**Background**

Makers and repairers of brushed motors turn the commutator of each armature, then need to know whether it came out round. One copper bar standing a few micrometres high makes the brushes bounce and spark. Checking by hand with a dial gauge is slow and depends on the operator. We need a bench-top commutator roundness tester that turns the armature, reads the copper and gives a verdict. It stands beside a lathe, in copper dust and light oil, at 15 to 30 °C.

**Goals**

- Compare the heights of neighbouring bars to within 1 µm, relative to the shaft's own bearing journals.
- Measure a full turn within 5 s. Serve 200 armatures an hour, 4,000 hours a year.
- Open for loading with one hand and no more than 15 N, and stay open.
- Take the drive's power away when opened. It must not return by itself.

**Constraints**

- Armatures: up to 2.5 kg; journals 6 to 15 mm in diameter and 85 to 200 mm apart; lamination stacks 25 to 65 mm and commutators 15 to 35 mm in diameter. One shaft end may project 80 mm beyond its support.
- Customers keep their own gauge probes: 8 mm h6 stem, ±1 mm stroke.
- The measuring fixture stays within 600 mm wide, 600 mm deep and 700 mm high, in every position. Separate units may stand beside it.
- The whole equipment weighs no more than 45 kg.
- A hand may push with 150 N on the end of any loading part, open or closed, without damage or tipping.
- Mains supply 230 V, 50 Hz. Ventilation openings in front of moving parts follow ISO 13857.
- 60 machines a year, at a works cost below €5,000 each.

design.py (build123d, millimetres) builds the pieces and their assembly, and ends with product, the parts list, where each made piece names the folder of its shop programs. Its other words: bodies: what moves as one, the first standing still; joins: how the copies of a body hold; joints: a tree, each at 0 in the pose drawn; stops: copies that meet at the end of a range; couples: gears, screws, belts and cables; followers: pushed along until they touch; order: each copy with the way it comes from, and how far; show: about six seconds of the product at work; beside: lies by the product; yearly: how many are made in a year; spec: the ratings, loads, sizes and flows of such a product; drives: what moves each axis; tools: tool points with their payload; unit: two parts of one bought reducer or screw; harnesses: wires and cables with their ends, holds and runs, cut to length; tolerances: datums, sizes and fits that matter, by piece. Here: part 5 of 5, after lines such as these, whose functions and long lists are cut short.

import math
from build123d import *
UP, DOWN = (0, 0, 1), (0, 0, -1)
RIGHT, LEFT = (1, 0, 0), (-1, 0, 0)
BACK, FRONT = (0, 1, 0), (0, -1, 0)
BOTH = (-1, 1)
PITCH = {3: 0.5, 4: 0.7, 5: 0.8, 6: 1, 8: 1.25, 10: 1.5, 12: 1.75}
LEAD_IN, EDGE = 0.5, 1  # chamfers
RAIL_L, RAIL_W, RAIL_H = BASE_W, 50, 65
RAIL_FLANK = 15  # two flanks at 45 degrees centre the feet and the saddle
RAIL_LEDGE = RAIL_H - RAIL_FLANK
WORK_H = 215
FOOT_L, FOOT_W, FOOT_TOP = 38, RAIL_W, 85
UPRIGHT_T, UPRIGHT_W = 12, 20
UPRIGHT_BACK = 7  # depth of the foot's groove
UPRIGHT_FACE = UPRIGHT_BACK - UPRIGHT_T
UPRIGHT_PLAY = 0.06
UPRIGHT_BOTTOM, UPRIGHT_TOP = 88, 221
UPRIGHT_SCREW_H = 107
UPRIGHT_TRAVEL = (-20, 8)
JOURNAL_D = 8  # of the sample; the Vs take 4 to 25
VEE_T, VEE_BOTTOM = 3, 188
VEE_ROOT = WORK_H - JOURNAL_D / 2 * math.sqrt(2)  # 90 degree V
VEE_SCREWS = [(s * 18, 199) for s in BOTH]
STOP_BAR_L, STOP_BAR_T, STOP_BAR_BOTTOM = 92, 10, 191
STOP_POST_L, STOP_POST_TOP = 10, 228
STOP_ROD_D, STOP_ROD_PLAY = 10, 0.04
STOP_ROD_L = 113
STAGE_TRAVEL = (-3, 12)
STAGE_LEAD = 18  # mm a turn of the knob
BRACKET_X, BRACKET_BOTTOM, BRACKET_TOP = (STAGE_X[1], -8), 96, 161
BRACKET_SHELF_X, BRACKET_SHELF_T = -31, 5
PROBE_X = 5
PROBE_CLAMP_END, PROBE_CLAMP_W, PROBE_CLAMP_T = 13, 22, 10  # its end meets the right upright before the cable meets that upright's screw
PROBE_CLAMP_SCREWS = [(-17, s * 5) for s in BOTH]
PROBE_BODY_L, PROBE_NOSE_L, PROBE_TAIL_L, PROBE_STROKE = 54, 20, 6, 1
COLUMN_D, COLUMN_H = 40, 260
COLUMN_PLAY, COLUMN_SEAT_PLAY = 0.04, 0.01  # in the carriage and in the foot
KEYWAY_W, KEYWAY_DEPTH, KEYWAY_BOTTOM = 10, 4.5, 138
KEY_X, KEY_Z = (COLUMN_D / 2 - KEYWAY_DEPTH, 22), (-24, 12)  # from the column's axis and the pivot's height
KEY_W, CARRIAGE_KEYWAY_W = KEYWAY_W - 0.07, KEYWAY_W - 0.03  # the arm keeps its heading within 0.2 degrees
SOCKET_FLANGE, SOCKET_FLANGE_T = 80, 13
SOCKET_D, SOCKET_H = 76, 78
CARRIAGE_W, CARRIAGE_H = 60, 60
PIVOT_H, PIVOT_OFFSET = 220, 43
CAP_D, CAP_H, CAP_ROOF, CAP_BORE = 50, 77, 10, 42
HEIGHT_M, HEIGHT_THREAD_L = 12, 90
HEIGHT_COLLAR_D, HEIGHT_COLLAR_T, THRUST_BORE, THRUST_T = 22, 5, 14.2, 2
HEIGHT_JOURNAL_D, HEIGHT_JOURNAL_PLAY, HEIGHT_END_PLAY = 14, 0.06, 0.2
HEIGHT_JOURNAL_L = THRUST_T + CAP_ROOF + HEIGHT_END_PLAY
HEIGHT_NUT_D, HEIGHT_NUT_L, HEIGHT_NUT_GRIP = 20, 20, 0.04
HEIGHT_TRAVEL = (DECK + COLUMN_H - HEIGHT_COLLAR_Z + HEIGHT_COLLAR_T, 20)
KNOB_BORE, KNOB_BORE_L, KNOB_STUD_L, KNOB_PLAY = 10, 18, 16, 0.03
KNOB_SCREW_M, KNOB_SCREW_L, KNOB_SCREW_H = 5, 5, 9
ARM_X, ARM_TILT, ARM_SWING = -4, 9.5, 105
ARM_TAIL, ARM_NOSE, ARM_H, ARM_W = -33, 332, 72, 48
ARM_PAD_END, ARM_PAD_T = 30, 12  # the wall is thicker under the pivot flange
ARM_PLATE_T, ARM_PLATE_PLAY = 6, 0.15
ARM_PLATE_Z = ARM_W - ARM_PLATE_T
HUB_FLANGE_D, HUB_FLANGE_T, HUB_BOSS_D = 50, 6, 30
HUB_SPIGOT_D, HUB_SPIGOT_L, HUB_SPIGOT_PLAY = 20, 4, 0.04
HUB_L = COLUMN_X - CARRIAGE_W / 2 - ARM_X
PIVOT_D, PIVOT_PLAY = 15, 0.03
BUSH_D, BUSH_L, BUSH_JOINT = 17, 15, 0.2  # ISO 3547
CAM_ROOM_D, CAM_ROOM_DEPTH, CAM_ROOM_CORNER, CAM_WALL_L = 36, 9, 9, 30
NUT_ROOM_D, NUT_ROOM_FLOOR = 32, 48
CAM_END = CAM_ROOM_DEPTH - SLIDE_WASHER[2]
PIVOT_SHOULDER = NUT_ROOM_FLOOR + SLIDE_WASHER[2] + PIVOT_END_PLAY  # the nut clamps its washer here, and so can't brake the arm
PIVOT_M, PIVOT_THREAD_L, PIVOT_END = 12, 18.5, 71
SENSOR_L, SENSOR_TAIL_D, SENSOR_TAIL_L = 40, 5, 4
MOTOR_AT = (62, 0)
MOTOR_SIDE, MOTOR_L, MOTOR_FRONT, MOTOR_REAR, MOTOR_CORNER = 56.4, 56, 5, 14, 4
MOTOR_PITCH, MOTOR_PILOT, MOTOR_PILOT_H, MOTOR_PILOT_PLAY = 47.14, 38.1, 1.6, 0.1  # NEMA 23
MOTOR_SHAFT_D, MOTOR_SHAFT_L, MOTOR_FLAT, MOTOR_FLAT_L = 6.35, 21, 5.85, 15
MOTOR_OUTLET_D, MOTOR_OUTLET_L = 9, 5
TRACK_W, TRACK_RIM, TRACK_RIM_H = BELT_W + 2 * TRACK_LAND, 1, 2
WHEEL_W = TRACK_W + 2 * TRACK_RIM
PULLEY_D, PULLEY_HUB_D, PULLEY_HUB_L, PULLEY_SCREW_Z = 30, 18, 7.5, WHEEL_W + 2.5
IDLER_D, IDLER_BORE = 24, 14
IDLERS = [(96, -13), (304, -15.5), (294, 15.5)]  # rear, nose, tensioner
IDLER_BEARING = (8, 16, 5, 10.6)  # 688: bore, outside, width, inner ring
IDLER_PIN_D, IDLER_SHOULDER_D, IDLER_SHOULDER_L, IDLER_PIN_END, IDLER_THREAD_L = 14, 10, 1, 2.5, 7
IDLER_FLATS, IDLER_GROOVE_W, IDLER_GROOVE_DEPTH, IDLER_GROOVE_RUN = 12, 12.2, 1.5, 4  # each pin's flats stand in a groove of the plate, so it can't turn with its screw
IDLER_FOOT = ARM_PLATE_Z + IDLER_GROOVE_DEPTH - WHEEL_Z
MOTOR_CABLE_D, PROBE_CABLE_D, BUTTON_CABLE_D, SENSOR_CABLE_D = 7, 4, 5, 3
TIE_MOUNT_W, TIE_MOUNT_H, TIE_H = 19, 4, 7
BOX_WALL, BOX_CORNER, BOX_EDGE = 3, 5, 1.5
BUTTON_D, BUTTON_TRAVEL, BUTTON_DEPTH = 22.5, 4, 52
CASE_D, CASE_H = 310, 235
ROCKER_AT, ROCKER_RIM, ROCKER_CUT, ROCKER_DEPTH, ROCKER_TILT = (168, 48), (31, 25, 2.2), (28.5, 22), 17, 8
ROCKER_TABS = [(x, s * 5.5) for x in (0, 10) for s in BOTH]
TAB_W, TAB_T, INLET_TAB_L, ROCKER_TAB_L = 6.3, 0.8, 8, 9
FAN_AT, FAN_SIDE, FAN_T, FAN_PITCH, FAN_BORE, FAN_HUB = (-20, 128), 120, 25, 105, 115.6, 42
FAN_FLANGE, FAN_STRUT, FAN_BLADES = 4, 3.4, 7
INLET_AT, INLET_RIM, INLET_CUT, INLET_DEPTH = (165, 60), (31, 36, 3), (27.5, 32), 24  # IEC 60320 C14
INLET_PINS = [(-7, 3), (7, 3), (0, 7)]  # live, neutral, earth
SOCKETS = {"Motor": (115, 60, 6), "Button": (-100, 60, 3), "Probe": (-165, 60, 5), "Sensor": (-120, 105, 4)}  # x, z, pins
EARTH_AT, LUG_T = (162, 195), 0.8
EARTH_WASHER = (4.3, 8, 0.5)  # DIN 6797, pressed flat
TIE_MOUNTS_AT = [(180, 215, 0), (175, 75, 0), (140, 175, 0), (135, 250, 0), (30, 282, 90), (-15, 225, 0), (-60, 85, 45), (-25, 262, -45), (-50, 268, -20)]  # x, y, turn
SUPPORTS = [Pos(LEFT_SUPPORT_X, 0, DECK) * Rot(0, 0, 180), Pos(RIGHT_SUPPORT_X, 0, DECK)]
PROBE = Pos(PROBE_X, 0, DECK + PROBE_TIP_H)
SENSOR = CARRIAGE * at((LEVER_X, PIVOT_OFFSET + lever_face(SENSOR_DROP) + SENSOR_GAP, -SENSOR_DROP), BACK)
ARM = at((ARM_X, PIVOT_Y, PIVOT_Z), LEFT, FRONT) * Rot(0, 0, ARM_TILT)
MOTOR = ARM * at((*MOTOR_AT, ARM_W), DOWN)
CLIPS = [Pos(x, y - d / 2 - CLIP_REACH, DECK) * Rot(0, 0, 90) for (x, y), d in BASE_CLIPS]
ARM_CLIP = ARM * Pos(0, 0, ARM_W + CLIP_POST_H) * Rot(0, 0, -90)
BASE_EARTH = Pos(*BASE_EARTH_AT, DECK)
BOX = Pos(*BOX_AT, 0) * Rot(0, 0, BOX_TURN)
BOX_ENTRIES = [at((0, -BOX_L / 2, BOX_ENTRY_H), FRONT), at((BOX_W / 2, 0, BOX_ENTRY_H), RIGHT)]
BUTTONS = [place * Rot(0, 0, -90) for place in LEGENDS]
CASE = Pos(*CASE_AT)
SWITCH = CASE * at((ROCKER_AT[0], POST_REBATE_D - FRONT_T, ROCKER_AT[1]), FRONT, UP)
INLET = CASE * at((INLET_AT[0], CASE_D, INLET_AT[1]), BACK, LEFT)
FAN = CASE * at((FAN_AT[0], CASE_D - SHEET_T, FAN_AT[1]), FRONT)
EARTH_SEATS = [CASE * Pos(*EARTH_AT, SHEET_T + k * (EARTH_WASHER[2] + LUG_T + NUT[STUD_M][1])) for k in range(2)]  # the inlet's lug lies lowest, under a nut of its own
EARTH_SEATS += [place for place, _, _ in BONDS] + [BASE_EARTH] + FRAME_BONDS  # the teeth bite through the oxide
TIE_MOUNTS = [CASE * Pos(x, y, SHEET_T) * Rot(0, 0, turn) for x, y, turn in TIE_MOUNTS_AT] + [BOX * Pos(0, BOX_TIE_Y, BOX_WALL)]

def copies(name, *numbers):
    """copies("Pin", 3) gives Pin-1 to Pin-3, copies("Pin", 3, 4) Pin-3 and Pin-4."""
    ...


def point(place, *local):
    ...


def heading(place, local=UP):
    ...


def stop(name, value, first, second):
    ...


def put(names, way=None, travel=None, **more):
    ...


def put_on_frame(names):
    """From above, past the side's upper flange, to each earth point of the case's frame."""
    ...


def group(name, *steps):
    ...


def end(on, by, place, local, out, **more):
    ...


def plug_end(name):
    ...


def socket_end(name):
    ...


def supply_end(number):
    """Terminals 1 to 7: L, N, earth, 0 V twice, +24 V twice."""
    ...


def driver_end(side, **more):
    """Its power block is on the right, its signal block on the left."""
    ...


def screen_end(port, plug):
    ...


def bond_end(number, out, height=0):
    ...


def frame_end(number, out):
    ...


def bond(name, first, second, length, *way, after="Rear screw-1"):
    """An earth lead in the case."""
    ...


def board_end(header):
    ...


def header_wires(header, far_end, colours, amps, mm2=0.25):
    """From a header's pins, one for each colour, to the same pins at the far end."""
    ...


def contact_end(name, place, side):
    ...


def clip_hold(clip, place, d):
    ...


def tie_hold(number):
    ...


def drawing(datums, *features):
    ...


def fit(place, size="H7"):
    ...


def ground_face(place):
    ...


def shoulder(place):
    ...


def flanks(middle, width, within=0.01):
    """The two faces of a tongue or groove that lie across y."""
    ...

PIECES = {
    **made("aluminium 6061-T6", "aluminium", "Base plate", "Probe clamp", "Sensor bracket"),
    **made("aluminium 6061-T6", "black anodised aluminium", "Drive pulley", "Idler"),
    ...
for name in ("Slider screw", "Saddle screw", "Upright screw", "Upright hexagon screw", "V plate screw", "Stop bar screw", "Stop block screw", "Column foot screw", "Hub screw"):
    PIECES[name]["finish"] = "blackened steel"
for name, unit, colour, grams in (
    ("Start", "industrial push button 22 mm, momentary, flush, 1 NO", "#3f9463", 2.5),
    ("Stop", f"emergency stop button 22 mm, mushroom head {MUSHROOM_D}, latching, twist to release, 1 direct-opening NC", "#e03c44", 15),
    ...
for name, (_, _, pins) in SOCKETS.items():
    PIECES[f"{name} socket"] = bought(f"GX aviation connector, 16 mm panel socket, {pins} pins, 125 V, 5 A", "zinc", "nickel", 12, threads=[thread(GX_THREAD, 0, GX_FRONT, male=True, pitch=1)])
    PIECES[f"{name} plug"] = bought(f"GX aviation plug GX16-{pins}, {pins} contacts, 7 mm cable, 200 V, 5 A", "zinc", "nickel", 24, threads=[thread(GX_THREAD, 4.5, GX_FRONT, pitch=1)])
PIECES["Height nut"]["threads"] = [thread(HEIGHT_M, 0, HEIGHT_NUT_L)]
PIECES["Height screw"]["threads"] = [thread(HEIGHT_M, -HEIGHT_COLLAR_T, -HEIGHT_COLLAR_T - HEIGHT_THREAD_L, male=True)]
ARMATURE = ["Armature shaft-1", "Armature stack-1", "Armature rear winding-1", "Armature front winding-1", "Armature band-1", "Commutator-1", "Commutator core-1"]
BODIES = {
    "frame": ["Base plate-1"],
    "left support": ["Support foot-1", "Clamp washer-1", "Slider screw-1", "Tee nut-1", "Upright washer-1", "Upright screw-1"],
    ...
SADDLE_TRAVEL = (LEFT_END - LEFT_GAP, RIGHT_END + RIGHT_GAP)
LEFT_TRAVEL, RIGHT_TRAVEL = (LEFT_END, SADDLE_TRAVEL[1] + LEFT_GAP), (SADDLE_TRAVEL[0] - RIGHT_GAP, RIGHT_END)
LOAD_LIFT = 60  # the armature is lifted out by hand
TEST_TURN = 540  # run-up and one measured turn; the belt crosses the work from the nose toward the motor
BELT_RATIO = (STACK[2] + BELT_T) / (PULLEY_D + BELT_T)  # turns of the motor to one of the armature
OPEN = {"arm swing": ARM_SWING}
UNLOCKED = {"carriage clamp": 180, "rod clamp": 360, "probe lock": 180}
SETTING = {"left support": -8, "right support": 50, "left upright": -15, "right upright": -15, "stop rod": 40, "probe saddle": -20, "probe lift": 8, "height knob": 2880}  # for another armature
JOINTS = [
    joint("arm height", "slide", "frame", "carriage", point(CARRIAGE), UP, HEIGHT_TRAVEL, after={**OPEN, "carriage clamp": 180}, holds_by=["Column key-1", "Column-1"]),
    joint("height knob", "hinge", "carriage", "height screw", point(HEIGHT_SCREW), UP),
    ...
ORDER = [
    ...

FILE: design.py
    put(copies("Upright", 2), UP, 50), put("Upright washer-1", RIGHT, 10), put("Upright screw-1", RIGHT, 25), put("Upright washer-2", LEFT, 10), put("Upright hexagon screw-1", LEFT, 25),
    put("@probe stage", UP, 80), put("Clamp washer-3", LEFT, 20), put("Saddle screw-1", UP, 100),
    put(copies("V plate", 2), UP, 40), put(copies("V plate screw", 2), RIGHT, 20), put(copies("V plate screw", 3, 4), LEFT, 20),
    put("Stop block-1", RIGHT, 30), put(copies("Stop block screw", 2), RIGHT, 30), put("Stop bar-1", UP, 40), put(copies("Stop bar screw", 2), UP, 40),
    put("Stop post-1", RIGHT, 20), put(copies("Stop bar screw", 3, 4), RIGHT, 30), put("Stop rod-1", RIGHT, 120), put("Thumb screw-1", FRONT, 20),
    put(ARMATURE, UP, LOAD_LIFT),  # the user lays it in last, with the arm open
    put("Column foot-1", UP, 20), put(copies("Column foot screw", 4), UP, 100),
    group("column", put("Column-1"), put("Height nut-1", UP, 30)),
    put("@column", UP, 90), put(copies("Column pinch screw", 2), RIGHT, 50),
    group("carriage",
          put("Carriage-1"), put("Pivot bush-1", LEFT, 30), put("Pivot bush-2", RIGHT, 40), put("Column key-1", path=[[-KEY_X[0], 0, 0], [0, 0, CARRIAGE_H]]),
          put("Sensor bracket-1", BACK, 20), put(copies("Sensor bracket screw", 2), BACK, 20)),
    put("@carriage", UP, 90), put("Key stop screw-1", RIGHT, 30), put("Carriage clamp screw-1", RIGHT, 20),
    put("Height screw-1", UP, 50), put("Thrust washer-1", UP, 40), put("Column cap-1", UP, 110), put(copies("Cap flange screw", 4), UP, 100),
    put("Height knob-1", UP, 30), put("Knob set screw-1", BACK, 20),
    group("arm housing", put("Pivot shaft-1"), put("Arm housing-1", LEFT, 20), put(copies("Hub screw", 4), RIGHT, 17),
          put("Arm lever-1", DOWN, 40), put(copies("Lever screw", 2), BACK, 20), put("Slide washer-1", RIGHT, 80)),
    put("@arm housing", LEFT, 100), put("Slide washer-2", RIGHT, 40), put("Pivot washer-1", RIGHT, 30), put("Pivot nut-1", RIGHT, 25),  # 10 N m
    group("arm sensor", put("Arm sensor-1"), put("Sensor nut-1", FRONT, 40)), put("@arm sensor", BACK, 40),
    put(["Shock absorber-1", "Shock absorber rod-1"], BACK, 40), put("Shock absorber nut-1", BACK, 25),
    *[group(f"idler {k}",
            put(f"Idler-{k}"),
            put([f"Idler bearing outer ring-{2 * k - 1}", f"Idler bearing inner ring-{2 * k - 1}"], RIGHT, 10),
            put([f"Idler bearing outer ring-{2 * k}", f"Idler bearing inner ring-{2 * k}"], LEFT, 10),
            put(f"Idler pin-{k}", LEFT, 25), put(f"Circlip-{k}", RIGHT, 10)) for k in (1, 2, 3)],
    group("belt drive",
          put("Arm plate-1"), put(["Stepper motor flange-1", "Stepper motor-1", "Stepper motor shaft-1"], LEFT, 30), put(copies("Motor screw", 4), LEFT, 70),
          put("Drive pulley-1", RIGHT, 30), put("Pulley set screw-1", heading(ARM, BACK), 40),
          *[put(f"@idler {k}", RIGHT, 30) for k in (1, 2, 3)], put(copies("Idler washer", 2), LEFT, 10), put(copies("Idler screw", 2), LEFT, 20),
          put("Tensioner sleeve-1", LEFT, 10), put("Tensioner screw-1", LEFT, 30), put("Jack block-1", LEFT, 20), put(copies("Jack block screw", 2), LEFT, 20),
          put("Jack nut-1", heading(ARM, LEFT), 10), put("Jack screw-1", heading(ARM, LEFT), 30),
          put("Belt-1", in_place="wound")),  # it is endless, and is stretched over the rims with the tensioner drawn back
    put("@belt drive", LEFT, 40), put(copies("Arm plate screw", 6), LEFT, 20),
    # Each clip is sprung round its cable before it is screwed down
    put(["Motor cable clip-1", "Probe cable clip-1", "Sensor cable clip-1"], UP, 20), put(copies("Clip washer", 3), UP, 20), put(copies("Clip screw", 3), UP, 20),
    put("Clip post-1", LEFT, 20), put("Motor cable clip-2", LEFT, 20), put("Clip washer-4", LEFT, 20), put("Clip screw-4", LEFT, 20),
    group("button lid",
          put("Button box lid-1"),
          put("Legend holder-1", UP, 20), put("Legend plate-1", UP, 20), put("Stop collar-1", UP, 20),
          *[step for name in ("Start", "Stop") for step in (
              put([f"{name} barrel-1", f"{name} button-1"], UP, 30),
              put(f"{name} nut-1", DOWN, 40), put(f"{name} contact-1", DOWN, 40))]),
    group("button box",
          put("Button box base-1"), put("Tie mount-10", UP, 50), put("Cable grommet-1", heading(BOX, FRONT), 15), put("Blind grommet-1", heading(BOX, RIGHT), 15),
          put("@button lid", UP, 50), put(copies("Box screw", 4), UP, 50)),
    put("@button box", UP, 50),
    group("front panel",
          put("Front panel-1"), put("Bond stud-3", FRONT, 20), put(copies("Case rail", 2), BACK, 20), put(copies("Panel screw", 4), FRONT, 20),
          put(["Touch panel-1", "Touch panel glass-1"], FRONT, 50),
          put(copies("Touch panel clamp", 2), RIGHT, 15), put(copies("Touch panel clamp", 3, 4), LEFT, 15),
          put(["Mains switch-1", "Mains switch rocker-1"], FRONT, 35)),
    group("rear panel",
          put("Rear panel-1"), put(copies("Bond stud", 4, 6), BACK, 20), put("Bond stud-7", FRONT, 20),
          put(copies("Case rail", 3, 4), FRONT, 20), put(copies("Panel screw", 5, 8), BACK, 20), put("Mains inlet-1", BACK, 40),
          put(["Fan frame-1", "Fan rotor-1"], FRONT, 30), put(copies("Fan nut", 2), LEFT, 20), put(copies("Fan nut", 3, 4), RIGHT, 20), put("Fan filter-1", BACK, 20), put(copies("Filter screw", 4), BACK, 30),
          put("Fan guard-1", FRONT, 20), put(copies("Fan nut", 5, 6), LEFT, 20), put(copies("Fan nut", 7, 8), RIGHT, 20), put(copies("Fan screw", 4), FRONT, 20),
          put([f"{name} socket-1" for name in SOCKETS], FRONT, 20), put(copies("Socket nut", len(SOCKETS)), BACK, 20)),
    group("case lid", put("Case lid-1"), put("Bond stud-10", UP, 20), put("Toothed washer-12", DOWN, 25), put("Earth nut-12", DOWN, 25)),
    group("control case",
          put("Case floor-1"), put(["Earth stud-1", *copies("Bond stud", 2), *copies("Bond stud", 8, 9)], DOWN, 20),
          *[put([f"Rubber foot-{k}", f"Rubber foot washer-{k}"], DOWN, 20) for k in range(5, 9)],
          put(copies("Foot screw", 5, 8), DOWN, 30), put(copies("Foot nut", 4), UP, 20),
          put("Power supply-1", UP, 30), put(copies("Supply screw", 4), DOWN, 15),
          put("Stepper driver-1", UP, 30), put(copies("Driver screw", 2), DOWN, 20), put(copies("Driver nut", 2), UP, 40),
          put("Toothed washer-1", UP, 25), put(copies("Tie mount", len(TIE_MOUNTS_AT)), UP, 20),
          put(copies("Standoff", 6), UP, 20), put(copies("Standoff screw", 6), DOWN, 15), put("Measuring board-1", UP, 30), put(copies("Board screw", 6), UP, 20),
          put(copies("Case side", 2), UP, 30), put(copies("Floor screw", 6), DOWN, 20),
          put(copies("Case post", 2), FRONT, 40), put("@front panel", FRONT, 50), put(copies("Front screw", 4), FRONT, 45),
          put("@rear panel", BACK, 50), put(copies("Floor screw", 7, 10), DOWN, 20),
          put(copies("Toothed washer", 3, 4), UP, 25), put("Toothed washer-5", BACK, 25), put(copies("Toothed washer", 6, 8), FRONT, 25),
          put(copies("Toothed washer", 10, 11), UP, 25), *put_on_frame(copies("Toothed washer", 14, 19)), put(copies("Rear screw", 4), BACK, 20),
          put("Earth nut-1", UP, 25), put("Toothed washer-2", UP, 25), put(copies("Earth nut", 2, 4), UP, 25), put("Earth nut-5", BACK, 25), put(copies("Earth nut", 6, 8), FRONT, 25),
          put(copies("Earth nut", 10, 11), UP, 25), *put_on_frame(copies("Bond screw", 6)),
          put("@case lid", UP, 30), put(copies("Lid screw", 10), UP, 20)),
    put("@control case", UP, 50),
    put("Toothed washer-9", BACK, 25), put("Toothed washer-13", UP, 25), put("Earth nut-9", BACK, 25), put("Earth screw-1", UP, 25),
    put([f"{name} plug-1" for name in SOCKETS], BACK, 20),
]

# Supplies
#   230 V, 0.5 A: C14 inlet with a T2A fuse in the live core, two-pole rocker, power supply.
#   Earth: from the inlet to the floor's stud, and on to the supply. Each panel, each side and the lid has a lead to the floor, and each post one to its side;
#     every lug lies on a toothed washer on bare metal. The lid's lead is long enough to lay the lid back on the left side's edge and reach both nuts.
#     The fixture's base has a 2.5 mm2 lead to the rear panel. The motor's frame, both cable screens and the board's ground are wired to studs beside their sockets.
#   24 V, 4.5 A: from the supply to the measuring board, which feeds the stepper driver (1.5 A behind a T3.15A fuse and relay K1) and all the rest (0.6 A behind a T2A fuse).
# Loads and inputs
#   Stepper motor, 2.8 A a phase: stepper driver, motor socket, screened 5 x 0.5 cable; its frame is on pin 5, the screen on pin 6. Step, direction and enable, 10 mA each: board J4.
#   Probe, 3 V at 5 kHz: board J2, probe socket, screened 5 x 0.14 cable; the probe's body and the screen are on pin 5.
#   Arm sensor, 24 V behind 0.1 A, on while the arm is down: board J8, sensor socket, 3 x 0.14 cable.
#   Stop (NC) and start (NO), in series behind the arm sensor: board J3, button socket, 3 x 0.5 cable. Start pulls in K1, which holds itself through sensor and stop contact.
#     Stop, or lifting the arm, drops K1: the driver has no power until start is pressed again, whatever the controller does.
#   Touch panel, 0.3 A behind 0.75 A, and RS-485 on a twisted pair: board J5.
#   Fan, 0.17 A: board J6.
EARTH_WIRE = "0.75 mm2 green-yellow"
JACKET_IN = 10  # beyond the tie
PHASES = [("A+", "black"), ("A-", "green"), ("B+", "red"), ("B-", "blue")]
HARNESSES = [
    {"name": "Motor cable",
     "ends": {"motor": end("Stepper motor-1", "lead", MOTOR, (-MOTOR_SIDE / 2 - MOTOR_OUTLET_L, 0, MOTOR_REAR / 2 - MOTOR_L), LEFT), "plug": plug_end("Motor")},
     "holds": {"arm": clip_hold("Motor cable clip-2", ARM_CLIP, MOTOR_CABLE_D), "clip": clip_hold("Motor cable clip-1", CLIPS[0], MOTOR_CABLE_D)},
     "runs": [["motor", 29, "arm", 305, [-98, 290, 200], [-80, 280, 90], "clip", 620, [-200, 272, 32], [-265, 310, 12], [-370, 440, 10], [-500, 470, 40], "plug"]],
     "cables": [{"kind": "5x0.5 screened robot cable", "d": MOTOR_CABLE_D, "from": "motor", "to": "plug",
                 "cores": [*[[net, str(k), str(k), colour, 2.8] for k, (net, colour) in enumerate(PHASES, 1)], ["PE", "5", "5", "green-yellow"], ["SCREEN", "6", "6", "screen"]]}]},
    {"name": "Probe cable",
     "ends": {"probe": end("Probe body-1", "lead", PROBE, (0, 0, -PROBE_NOSE_L - PROBE_BODY_L - PROBE_TAIL_L), DOWN), "plug": plug_end("Probe")},
     "holds": {"clip": clip_hold("Probe cable clip-1", CLIPS[1], PROBE_CABLE_D)},
     "runs": [["probe", 370, [5, 45, 95], [10, 125, 38], [-15, 205, 33], "clip", 940, [-200, 243, 31], [-265, 280, 9], [-400, 400, 2], [-560, 480, 2], [-760, 480, 20], "plug"]],
     "cables": [{"kind": "5x0.14 screened cable", "d": PROBE_CABLE_D, "from": "probe", "to": "plug",
                 "cores": [[net, str(k), str(k), colour, 0.01] for k, (net, colour) in enumerate((("EXC+", "red"), ("EXC-", "blue"), ("SIG+", "white"), ("SIG-", "green"), ("SCREEN", "black")), 1)]}]},
    {"name": "Sensor cable",
     "ends": {"sensor": end("Arm sensor-1", "lead", SENSOR, (0, 0, SENSOR_L + SENSOR_TAIL_L), UP), "plug": plug_end("Sensor")},
     "holds": {"clip": clip_hold("Sensor cable clip-1", CLIPS[2], SENSOR_CABLE_D)},
     "runs": [["sensor", 280, [28, 325, 150], [45, 300, 70], [20, 270, 33], "clip", 1050, [-70, 282, 30], [-120, 340, 3], [-340, 500, 2], [-620, 540, 2], [-770, 470, 40], "plug"]],
     "cables": [{"kind": "3x0.14 cable", "d": SENSOR_CABLE_D, "from": "sensor", "to": "plug", "cores": [["+24VB", "1", "1", "brown", 0.05], ["GND", "2", "2", "blue", 0.01], ["ARM", "3", "3", "black", 0.04]]}]},
    {"name": "Fixture earth", "after": "Toothed washer-13",
     "ends": {"base": end("Earth screw-1", "ring M4", BASE_EARTH, (0, 0, EARTH_WASHER[2]), LEFT, row=UP), "panel": bond_end(7, RIGHT)},
     "runs": [["base", 470, [-260, 258, 18], [-400, 350, 8], [-490, 360, 20], "panel"]],
     "wires": [["PE", "base.1", "panel.1", "2.5 mm2 green-yellow"]]},
    {"name": "Button cable", "after": "Blind grommet-1",
     "ends": {"plug": {**plug_end("Button"), "after": "Button plug-1"},
              "jacket": {"by": "strip", "at": point(TIE_MOUNTS[-1], 0, JACKET_IN, TIE_H), "along": heading(BOX, BACK)},
              **{f"{name.lower()} {way}": contact_end(name, place, side) for name, place, sides in zip(("Start", "Stop"), BUTTONS, (BOTH, BOTH[::-1])) for way, side in zip(("in", "out"), sides)}},
     "holds": {"grommet": {"by": "Cable grommet-1", "at": point(BOX * BOX_ENTRIES[0], 0, 0, -BOX_WALL / 2), "along": heading(BOX, BACK)}, "tie": tie_hold(10)},  # the grommet only guides
     "runs": [["plug", 1130, [-710, 430, 25], [-570, 405, 3], [-420, 340, 3], [-285, 230, 3], [-190, 100, 3], [-182, -50, 3], [-200, -98, 3], [-235, -114, 3], [-272, -106, 12], "grommet", 59, "tie", JACKET_IN, "jacket"],
              ["jacket", 100, point(BOX, -20, 18, 10), "stop out", 60, point(BOX, -33, 10, 44), "start in"],
              ["jacket", 100, point(BOX, 20, 16, 10), "stop in"],
              ["jacket", 105, point(BOX, 10, 42, 10), "start out"]],
     "cables": [{"kind": "3x0.5 cable", "d": BUTTON_CABLE_D, "from": "plug", "to": "jacket", "cores": [["ARM", "1", "1", "red", 0.04], ["START", "2", "2", "white", 0.035], ["STOP", "3", "3", "yellow", 0.035]]}],
     "wires": [["ARM", "jacket.1", "stop in.1", "0.5 mm2 red", 0.04], ["STOP", "jacket.3", "stop out.1", "0.5 mm2 yellow", 0.035],
               ["STOP", "stop out.1", "start in.1", "0.5 mm2 yellow", 0.035], ["START", "jacket.2", "start out.1", "0.5 mm2 white", 0.035]]},
    {"name": "Mains", "after": "Rear screw-1",
     "ends": {**{f"inlet {pole}": end("Mains inlet-1", "spade 6.3", INLET, (x, y, -INLET_DEPTH - INLET_TAB_L), DOWN) for pole, (x, y) in zip("LN", INLET_PINS)},
              **{f"switch {k}": end("Mains switch-1", "spade 6.3", SWITCH, (x, y, -ROCKER_DEPTH - ROCKER_TAB_L), DOWN) for k, (x, y) in enumerate(ROCKER_TABS, 1)},
              "supply L": supply_end(1), "supply N": supply_end(2)},
     "holds": {"rear": tie_hold(1), "front": tie_hold(2)},
     "runs": [["inlet L", 85, "rear"], ["inlet N", 90, "rear"], ["rear", 145, "front"], ["supply L", 60, "front"], ["supply N", 60, "front"],
              *[["front", length, f"switch {k}"] for k, length in enumerate((60, 65, 70, 75), 1)]],
     "wires": [["L", "inlet L.1", "switch 3.1", "0.75 mm2 brown", 0.5], ["N", "inlet N.1", "switch 4.1", "0.75 mm2 blue", 0.5],
               ["L1", "switch 1.1", "supply L.1", "0.75 mm2 brown", 0.5], ["N1", "switch 2.1", "supply N.1", "0.75 mm2 blue", 0.5]]},
    {"name": "Inlet earth", "after": "Rear screw-1",
     "ends": {"inlet": end("Mains inlet-1", "spade 6.3", INLET, (*INLET_PINS[2], -INLET_DEPTH - INLET_TAB_L), DOWN),
              "stud": end("Earth stud-1", "ring M4", EARTH_SEATS[0], (0, 0, EARTH_WASHER[2]), BACK, row=UP)},
     "runs": [["inlet", 105, "stud"]],
     "wires": [["PE", "inlet.1", "stud.1", EARTH_WIRE]]},
    {"name": "Supply earth", "after": "Toothed washer-2",
     "ends": {"stud": end("Earth stud-1", "ring M4", EARTH_SEATS[1], (0, 0, EARTH_WASHER[2]), FRONT, row=UP), "supply": supply_end(3)},
     "runs": [["stud", 110, point(CASE, 164, 135, 12), "supply"]],
     "wires": [["PE", "stud.1", "supply.1", EARTH_WIRE]]},
    bond("Front panel", bond_end(1, FRONT), bond_end(3, BACK), 60),
    bond("Rear panel", bond_end(2, BACK), bond_end(4, FRONT), 65),
    bond("Right side", bond_end(8, BACK), frame_end(1, BACK), 85, (178, 285, 22)),
    bond("Right post", frame_end(2, FRONT), frame_end(3, BACK), 120),
    bond("Left side", bond_end(2, LEFT, LUG_T), frame_end(4, BACK), 70),
    bond("Left post", frame_end(5, FRONT), frame_end(6, BACK), 120),
    bond("Lid", {**bond_end(9, RIGHT), "after": "Rear screw-1"}, bond_end(10, RIGHT), 350, (-60, 80, 60), (-50, 80, 150), after="Toothed washer-12"),
    {"name": "Power", "after": "Rear screw-1",
     "ends": {"driver": driver_end(1, keyed="coding pin at pole 1"), "socket": socket_end("Motor"), "board": board_end("supply"),
              "frame": bond_end(5, FRONT), "screen": bond_end(5, LEFT, LUG_T),
              **{f"supply {k}": supply_end(k) for k in (4, 5, 7)}},
     "holds": {"front": tie_hold(3), "corner": tie_hold(4), "rear": tie_hold(5), "side": tie_hold(6)},
     "runs": [*[[f"supply {k}", length, "front"] for k, length in ((4, 80), (5, 70), (7, 55))], ["socket", 65, "frame"], ["socket", 90, "screen"],
              ["front", 78, "corner", 85, "driver", 70, "socket"], ["corner", 130, "rear", 85, "side", 105, "board"]],
     "wires": [["GND", "supply 4.1", "driver.1", "0.75 mm2 black", 1.5], ["+24VM", "board.3", "driver.2", "0.75 mm2 orange", 1.5],
               ["GND", "supply 5.1", "board.2", "0.75 mm2 black", 0.6], ["+24V", "supply 7.1", "board.1", "0.75 mm2 red", 2.1],
               ["PE", "socket.5", "frame.1", EARTH_WIRE], ["SCREEN>PE", "socket.6", "screen.1", "0.75 mm2 black"],
               *[[net, f"driver.{k + 2}", f"socket.{k}", f"0.5 mm2 {colour}", 2.8] for k, (net, colour) in enumerate(PHASES, 1)]]},
    {"name": "Step signals", "after": "Rear screw-1",
     "ends": {"board": board_end("driver"), "driver": driver_end(-1, keyed="coding pin at pole 6")},
     "holds": {"tie": tie_hold(8)},
     "runs": [{"via": ["board", 75, "tie", 100, point(CASE, 15, 290, 24), "driver"], "cover": "twisted"}],
     "wires": header_wires("driver", "driver", "red white orange grey yellow violet", 0.01)},
    {"name": "Fan lead", "after": "Rear screw-1",
     "ends": {"board": board_end("fan"), "fan": end("Fan frame-1", "lead", FAN, (0, -FAN_SIDE / 2, FAN_FLANGE / 2), FRONT, row=RIGHT)},
     "holds": {"tie": tie_hold(9)},
     "runs": [["board", 105, point(CASE, -42, 228, 42), "tie", 85, "fan"]],
     "wires": header_wires("fan", "fan", "red black", 0.17)},
    {"name": "Probe lead", "after": "Rear screw-1",
     "ends": {"board": board_end("probe"), "socket": socket_end("Probe"), "screen": bond_end(6, FRONT), "ground": bond_end(6, RIGHT, LUG_T)},
     "holds": {"branch": {"at": point(CASE, SOCKETS["Probe"][0], CASE_D - 45, SOCKETS["Probe"][1]), "along": BACK}},
     "runs": [{"via": ["board", 75, "branch", 32, "socket"], "cover": "twisted"}, ["socket", 60, "screen"], ["branch", 100, "ground"]],
     "wires": [*header_wires("probe", "socket", "red blue white green", 0.01), ["SCREEN>PE", "socket.5", "screen.1", "0.34 mm2 black"], ["GND>PE", "board.5", "ground.1", "0.34 mm2 black"]]},
    {"name": "Sensor lead", "after": "Rear screw-1",
     "ends": {"board": board_end("sensor"), "socket": socket_end("Sensor")},
     "runs": [{"via": ["board", 140, "socket"], "cover": "twisted"}],
     "wires": header_wires("sensor", "socket", "red black white", 0.05, 0.14)},
    {"name": "Button lead", "after": "Rear screw-1",
     "ends": {"board": board_end("buttons"), "socket": socket_end("Button")},
     "runs": [{"via": ["board", 105, "socket"], "cover": "twisted"}],
     "wires": header_wires("buttons", "socket", "red white yellow", 0.04)},
    {"name": "Touch panel lead", "after": "Rear screw-1",
     "ends": {"board": board_end("panel"), "power": screen_end("power", "pluggable 5.08 3"), "serial": screen_end("serial", "pluggable 3.81 2"), "stud": bond_end(1, LEFT, LUG_T)},
     "holds": {"tie": tie_hold(7)},
     "runs": [{"via": ["board", 65, "tie"], "cover": "twisted"}, {"via": ["tie", 90, "serial"], "cover": "twisted"}, ["tie", 120, point(CASE, 5, 53, 10), "power", 110, "stud"]],
     "wires": [["+24VT", "board.1", "power.1", "0.34 mm2 red", 0.3], ["GND", "board.2", "power.2", "0.34 mm2 black", 0.3], ["PE", "stud.1", "power.3", EARTH_WIRE],
               ["RS485_B", "board.3", "serial.2", "0.25 mm2 green", 0.03], ["RS485_A", "board.4", "serial.1", "0.25 mm2 white", 0.03]]},
]

TOLERANCES = {
    "Rail": drawing([(0, RAIL_W / 3, 0), (0, RAIL_W / 2, RAIL_LEDGE / 2)], *[ground_face((0, s * (RAIL_W - RAIL_FLANK) / 2, RAIL_H - RAIL_FLANK / 2)) for s in BOTH]),
    "V plate": drawing([(UPRIGHT_FACE, 0, VEE_SCREWS[0][1]), (UPRIGHT_FACE - VEE_T / 2, 0, VEE_BOTTOM)],
                       *[ground_face((UPRIGHT_FACE - VEE_T / 2, s * (WORK_H - VEE_ROOT), WORK_H)) for s in BOTH]),
    "Support foot": drawing([(UPRIGHT_BACK, 0, FOOT_TOP), (FOOT_L - EDGE, 0, FOOT_TOP)], *flanks((UPRIGHT_BACK / 2, 0, UPRIGHT_SCREW_H), UPRIGHT_W, 0.015)),
    "Upright": drawing([(UPRIGHT_BACK, 0, VEE_BOTTOM), (0, 0, UPRIGHT_BOTTOM)], *flanks((0, 0, UPRIGHT_SCREW_H), UPRIGHT_W - UPRIGHT_PLAY, 0.015)),
    "Stop post": drawing([(0, 0, STOP_BAR_BOTTOM + STOP_BAR_T / 2), (STOP_POST_L / 2, 0, STOP_BAR_BOTTOM)], fit((STOP_POST_L / 2, 0, WORK_H))),
    "Stop rod": drawing([(0, 0, STOP_ROD_L)], fit((0, (STOP_ROD_D - STOP_ROD_PLAY) / 2, STOP_ROD_L / 2), "js7")),
    "Probe clamp": drawing([(PROBE_CLAMP_SCREWS[0][0], 0, BRACKET_TOP), (BRACKET_SHELF_X, 0, BRACKET_TOP + PROBE_CLAMP_T / 2)], fit((PROBE_X, 0, BRACKET_TOP + PROBE_CLAMP_T / 2))),
    "Column foot": drawing([(0, SOCKET_D / 2, 0), (0, SOCKET_FLANGE / 2, SOCKET_FLANGE_T / 2)], fit((0, COLUMN_D / 2, SOCKET_H / 2))),
    "Column": drawing([(0, 0, 0), (0, (COLUMN_D - COLUMN_PLAY) / 2, COLUMN_H / 2)],
                      fit((0, (COLUMN_D - COLUMN_PLAY) / 2, COLUMN_H / 2), "js6"), fit((0, (COLUMN_D - COLUMN_SEAT_PLAY) / 2, SOCKET_H / 2), "js6"),
                      fit((0, HEIGHT_NUT_D / 2, COLUMN_H - HEIGHT_NUT_L / 2)), *flanks((KEY_X[0] + EDGE, 0, PIVOT_H), KEYWAY_W, 0.022)),
    "Column key": drawing([(KEY_X[0], 0, 0), (sum(KEY_X) / 2, 0, KEY_Z[0])], *flanks((sum(KEY_X) / 2, 0, 0), KEY_W)),
    "Height nut": drawing([(0, (HEIGHT_NUT_D + HEIGHT_M) / 4, 0)], fit((0, (HEIGHT_NUT_D + HEIGHT_NUT_GRIP) / 2, HEIGHT_NUT_L / 2), "js7")),
    "Height screw": drawing([(0, HEIGHT_COLLAR_D / 2 - EDGE, 0)], fit((0, (HEIGHT_JOURNAL_D - HEIGHT_JOURNAL_PLAY) / 2, HEIGHT_JOURNAL_L / 2), "js7"),
                            fit((0, (KNOB_PLAY - KNOB_BORE) / 2, HEIGHT_JOURNAL_L + KNOB_SCREW_H), "js7")),
    "Column cap": drawing([(0, CAP_D / 2, 0), (0, CAP_BORE / 2, CAP_H / 2)], fit((0, HEIGHT_JOURNAL_D / 2, CAP_H - CAP_ROOF / 2))),
    "Carriage": drawing([(0, PIVOT_OFFSET, CARRIAGE_H / 2), (0, COLUMN_D / 2, 0)], fit((0, COLUMN_D / 2, 0)), fit((0, PIVOT_OFFSET, BUSH_D / 2)), *flanks((KEY_X[1] - EDGE, 0, KEY_Z[1]), CARRIAGE_KEYWAY_W),
                        *[shoulder((depth - CARRIAGE_W / 2, PIVOT_OFFSET, (BUSH_D + NUT_ROOM_D) / 4)) for depth in (CAM_ROOM_DEPTH, NUT_ROOM_FLOOR)]),
    "Pivot shaft": drawing([(0, HUB_BOSS_D / 2, 0), (0, (PIVOT_D - PIVOT_PLAY) / 2, -HUB_L - CARRIAGE_W / 2)],
                           {**fit((0, (PIVOT_D - PIVOT_PLAY) / 2, -HUB_L - CARRIAGE_W / 2), "js6"), "ra": 0.4}, fit((0, (HUB_SPIGOT_D - HUB_SPIGOT_PLAY) / 2, HUB_SPIGOT_L / 2), "js7"),
                           shoulder((0, (PIVOT_D + HUB_BOSS_D) / 4, -HUB_L - CAM_END)), shoulder((0, (PIVOT_M + PIVOT_D) / 4, -HUB_L - PIVOT_SHOULDER))),
    "Arm housing": drawing([(HUB_BOSS_D / 2, 0, 0), (0, HUB_SPIGOT_D / 2, ARM_PAD_T / 2)], fit((0, HUB_SPIGOT_D / 2, ARM_PAD_T / 2))),
    "Arm plate": drawing([(0, 0, ARM_W), (MOTOR_AT[0], (MOTOR_PILOT + MOTOR_PILOT_PLAY) / 2, ARM_W - ARM_PLATE_T / 2)], fit((*MOTOR_AT, ARM_W - ARM_PLATE_T / 2), "H8"),
                         *[face for x, y in IDLERS for face in flanks((x, y, ARM_PLATE_Z + IDLER_GROOVE_DEPTH / 2), IDLER_GROOVE_W, 0.04)]),
    "Idler pin": drawing([(0, IDLER_SHOULDER_D / 2, IDLER_FOOT), (0, IDLER_BEARING[0] / 2, WHEEL_W / 2)], fit((0, IDLER_BEARING[0] / 2, WHEEL_W / 2), "h6"),
                         *flanks((0, 0, IDLER_FOOT - EDGE), IDLER_FLATS, 0.04)),
    "Idler": drawing([(0, IDLER_D / 2, WHEEL_W), (0, IDLER_D / 2 + TRACK_RIM_H, WHEEL_W - TRACK_RIM / 2)],
                     *[fit((0, 0, (WHEEL_W + s * (WHEEL_W - IDLER_BEARING[2])) / 2), "JS7") for s in BOTH]),
    "Drive pulley": drawing([(PULLEY_HUB_D / 2, 0, 0), (MOTOR_SHAFT_D / 2, 0, WHEEL_W / 2)], fit((0, 0, WHEEL_W / 2))),
}

product = {
    "name": "Armature commutator roundness tester",
    "yearly": 60,
    "pieces": PIECES,
    "bodies": BODIES,
    "joins": [
        ["Height nut-1", "Column-1", "press"],
        ["Column foot-1", "Column-1", "clamp"],
        ["Probe clamp-1", "Probe body-1", "clamp"],
        *[[bush, "Carriage-1", "press"] for bush in copies("Pivot bush", 2)],  # they come over size, and close to their bore in an H7 seat
        *[[f"Idler bearing outer ring-{k}", f"Idler-{(k + 1) // 2}", "press"] for k in range(1, 7)],
        ["Earth stud-1", "Case floor-1", "press"],  # all studs are clinched: the sheet flows into a groove under the ribbed head
        *[[f"Bond stud-{k}", f"{sheet}-1", "press"] for k, sheet in enumerate((*["Case floor"] * 2, "Front panel", *["Rear panel"] * 4, *["Case floor"] * 2, "Case lid"), 1)],
        ["Mains inlet-1", "Rear panel-1", "snap"],
        ["Mains switch-1", "Front panel-1", "snap"],
        ["Touch panel glass-1", "Touch panel-1", "glue"],  # it comes bonded by the panel's maker
        *[[clip, "Touch panel-1", "clamp"] for clip in copies("Touch panel clamp", 4)],
        ["Legend plate-1", "Legend holder-1", "glue"],
        *[[mount, "Case floor-1", "glue"] for mount in copies("Tie mount", len(TIE_MOUNTS_AT))],
        ["Tie mount-10", "Button box base-1", "glue"],
    ],
    "joints": JOINTS,
    "stops": [
        *[stop("arm swing", limit, "Pivot shaft-1", "Carriage-1") for limit in (0, ARM_SWING)],
        stop("arm height", HEIGHT_TRAVEL[0], "Height screw-1", "Column-1"), stop("arm height", HEIGHT_TRAVEL[1], "Column key-1", "Key stop screw-1"),
        stop("left support", LEFT_TRAVEL[0], "Tee nut-1", "Rail stop screw-1"), stop("left support", LEFT_TRAVEL[1], "Upright-1", "Saddle-1"),
        stop("right support", RIGHT_TRAVEL[0], "Upright-2", "Probe clamp-1"), stop("right support", RIGHT_TRAVEL[1], "Tee nut-2", "Rail-1"),
        stop("probe saddle", SADDLE_TRAVEL[0], "Saddle-1", "Upright-1"), stop("probe saddle", SADDLE_TRAVEL[1], "Probe clamp-1", "Upright-2"),
        *[stop("left upright", limit, "Upright-1", "Upright screw-1") for limit in UPRIGHT_TRAVEL],
        *[stop("right upright", limit, "Upright-2", "Upright hexagon screw-1") for limit in UPRIGHT_TRAVEL],
        *[stop("probe lift", limit, "Stage slide-1", "Stage body-1") for limit in STAGE_TRAVEL],
    ],
    "couples": [
        {"follows": "arm height", "drive": "height knob", "ratio": PITCH[HEIGHT_M] / 360, "between": ["Height nut-1", "Height screw-1"]},
        {"follows": "probe knob", "drive": "probe lift", "ratio": 360 / STAGE_LEAD, "between": ["Stage knob-1", "Stage slide-1"], "unit": True},
        *[{"follows": f"idler {k}", "drive": "drive", "between": [f"Idler-{k}", "Drive pulley-1"], "belt": "Belt-1"} for k in (1, 2, 3)],
    ],
    "followers": [{"joint": "shock absorber", "between": ["Shock absorber rod-1", "Arm lever-1"], "toward": 1}],
    "drives": [
        {"joint": "drive", "by": ["Stepper motor-1", "Stepper motor shaft-1"], "rated": 0.6, "peak": 0.9, "speed": 720, "brake": False},  # half the holding torque; pull-out
        {"joint": "fan", "by": ["Fan frame-1", "Fan rotor-1"], "rated": 0.008, "peak": 0.015, "speed": 13800, "brake": False},
    ],
    "tools": [
        {"on": f"V plate-{k}", "at": point(place, UPRIGHT_FACE - VEE_T / 2, 0, WORK_H - JOURNAL_D / 2), "payload_kg": 1.5} for k, place in enumerate(SUPPORTS, 1)
    ],
    "beside": ["Button box base-1"],  # the control case counts with the frame, but stands apart on its own feet
    "harnesses": HARNESSES,
    "tolerances": TOLERANCES,
    "order": ORDER,
    "show": [
        {"move": {**OPEN, **UNLOCKED}, "seconds": 0.8},
        {"move": {"armature.slide": LOAD_LIFT, "plunger": PROBE_STROKE}, "seconds": 0.4},
        {"move": SETTING, "seconds": 0.8},
        {"move": dict.fromkeys(SETTING, 0), "seconds": 0.8},
        {"move": {"armature.slide": 0, "plunger": 0, **dict.fromkeys(UNLOCKED, 0)}, "seconds": 0.4},
        {"move": {"arm swing": 0}, "seconds": 0.8},
        *[{"move": {"start": travel}, "seconds": 0.2} for travel in (BUTTON_TRAVEL, 0)],
        {"move": {"drive": -TEST_TURN * BELT_RATIO, "armature.turn": -TEST_TURN, "fan": 3600}, "seconds": 3, "steady": True},
        *[{"move": {"stop": travel}, "seconds": 0.2} for travel in (BUTTON_TRAVEL, 0)],
    ],
    "spec": {
        "grams": 35000,  # an estimate: fixture, sample armature, button box and control case
        "size": [None, None, 390],  # an estimate; case and button box stand where the user puts them
        "volts": 230,
        "watts": 60,
        "mates": [["Arm plate-1", "NEMA 23 mount"], ["Button box lid-1", "22 hole"], ["Rail-1", "T-slot 10"]],
        "loads": [{"joint": "arm swing", "newtons": 150}, *[{"on": plate, "newtons": 20, "way": DOWN} for plate in copies("V plate", 2)]],  # a hand's full force; a 3 kg armature and the belt
        "work": [{"drive": "height knob", "by": "hand", "out": "arm height", "travel": PITCH[HEIGHT_M], "newtons": 55}],
    },
}
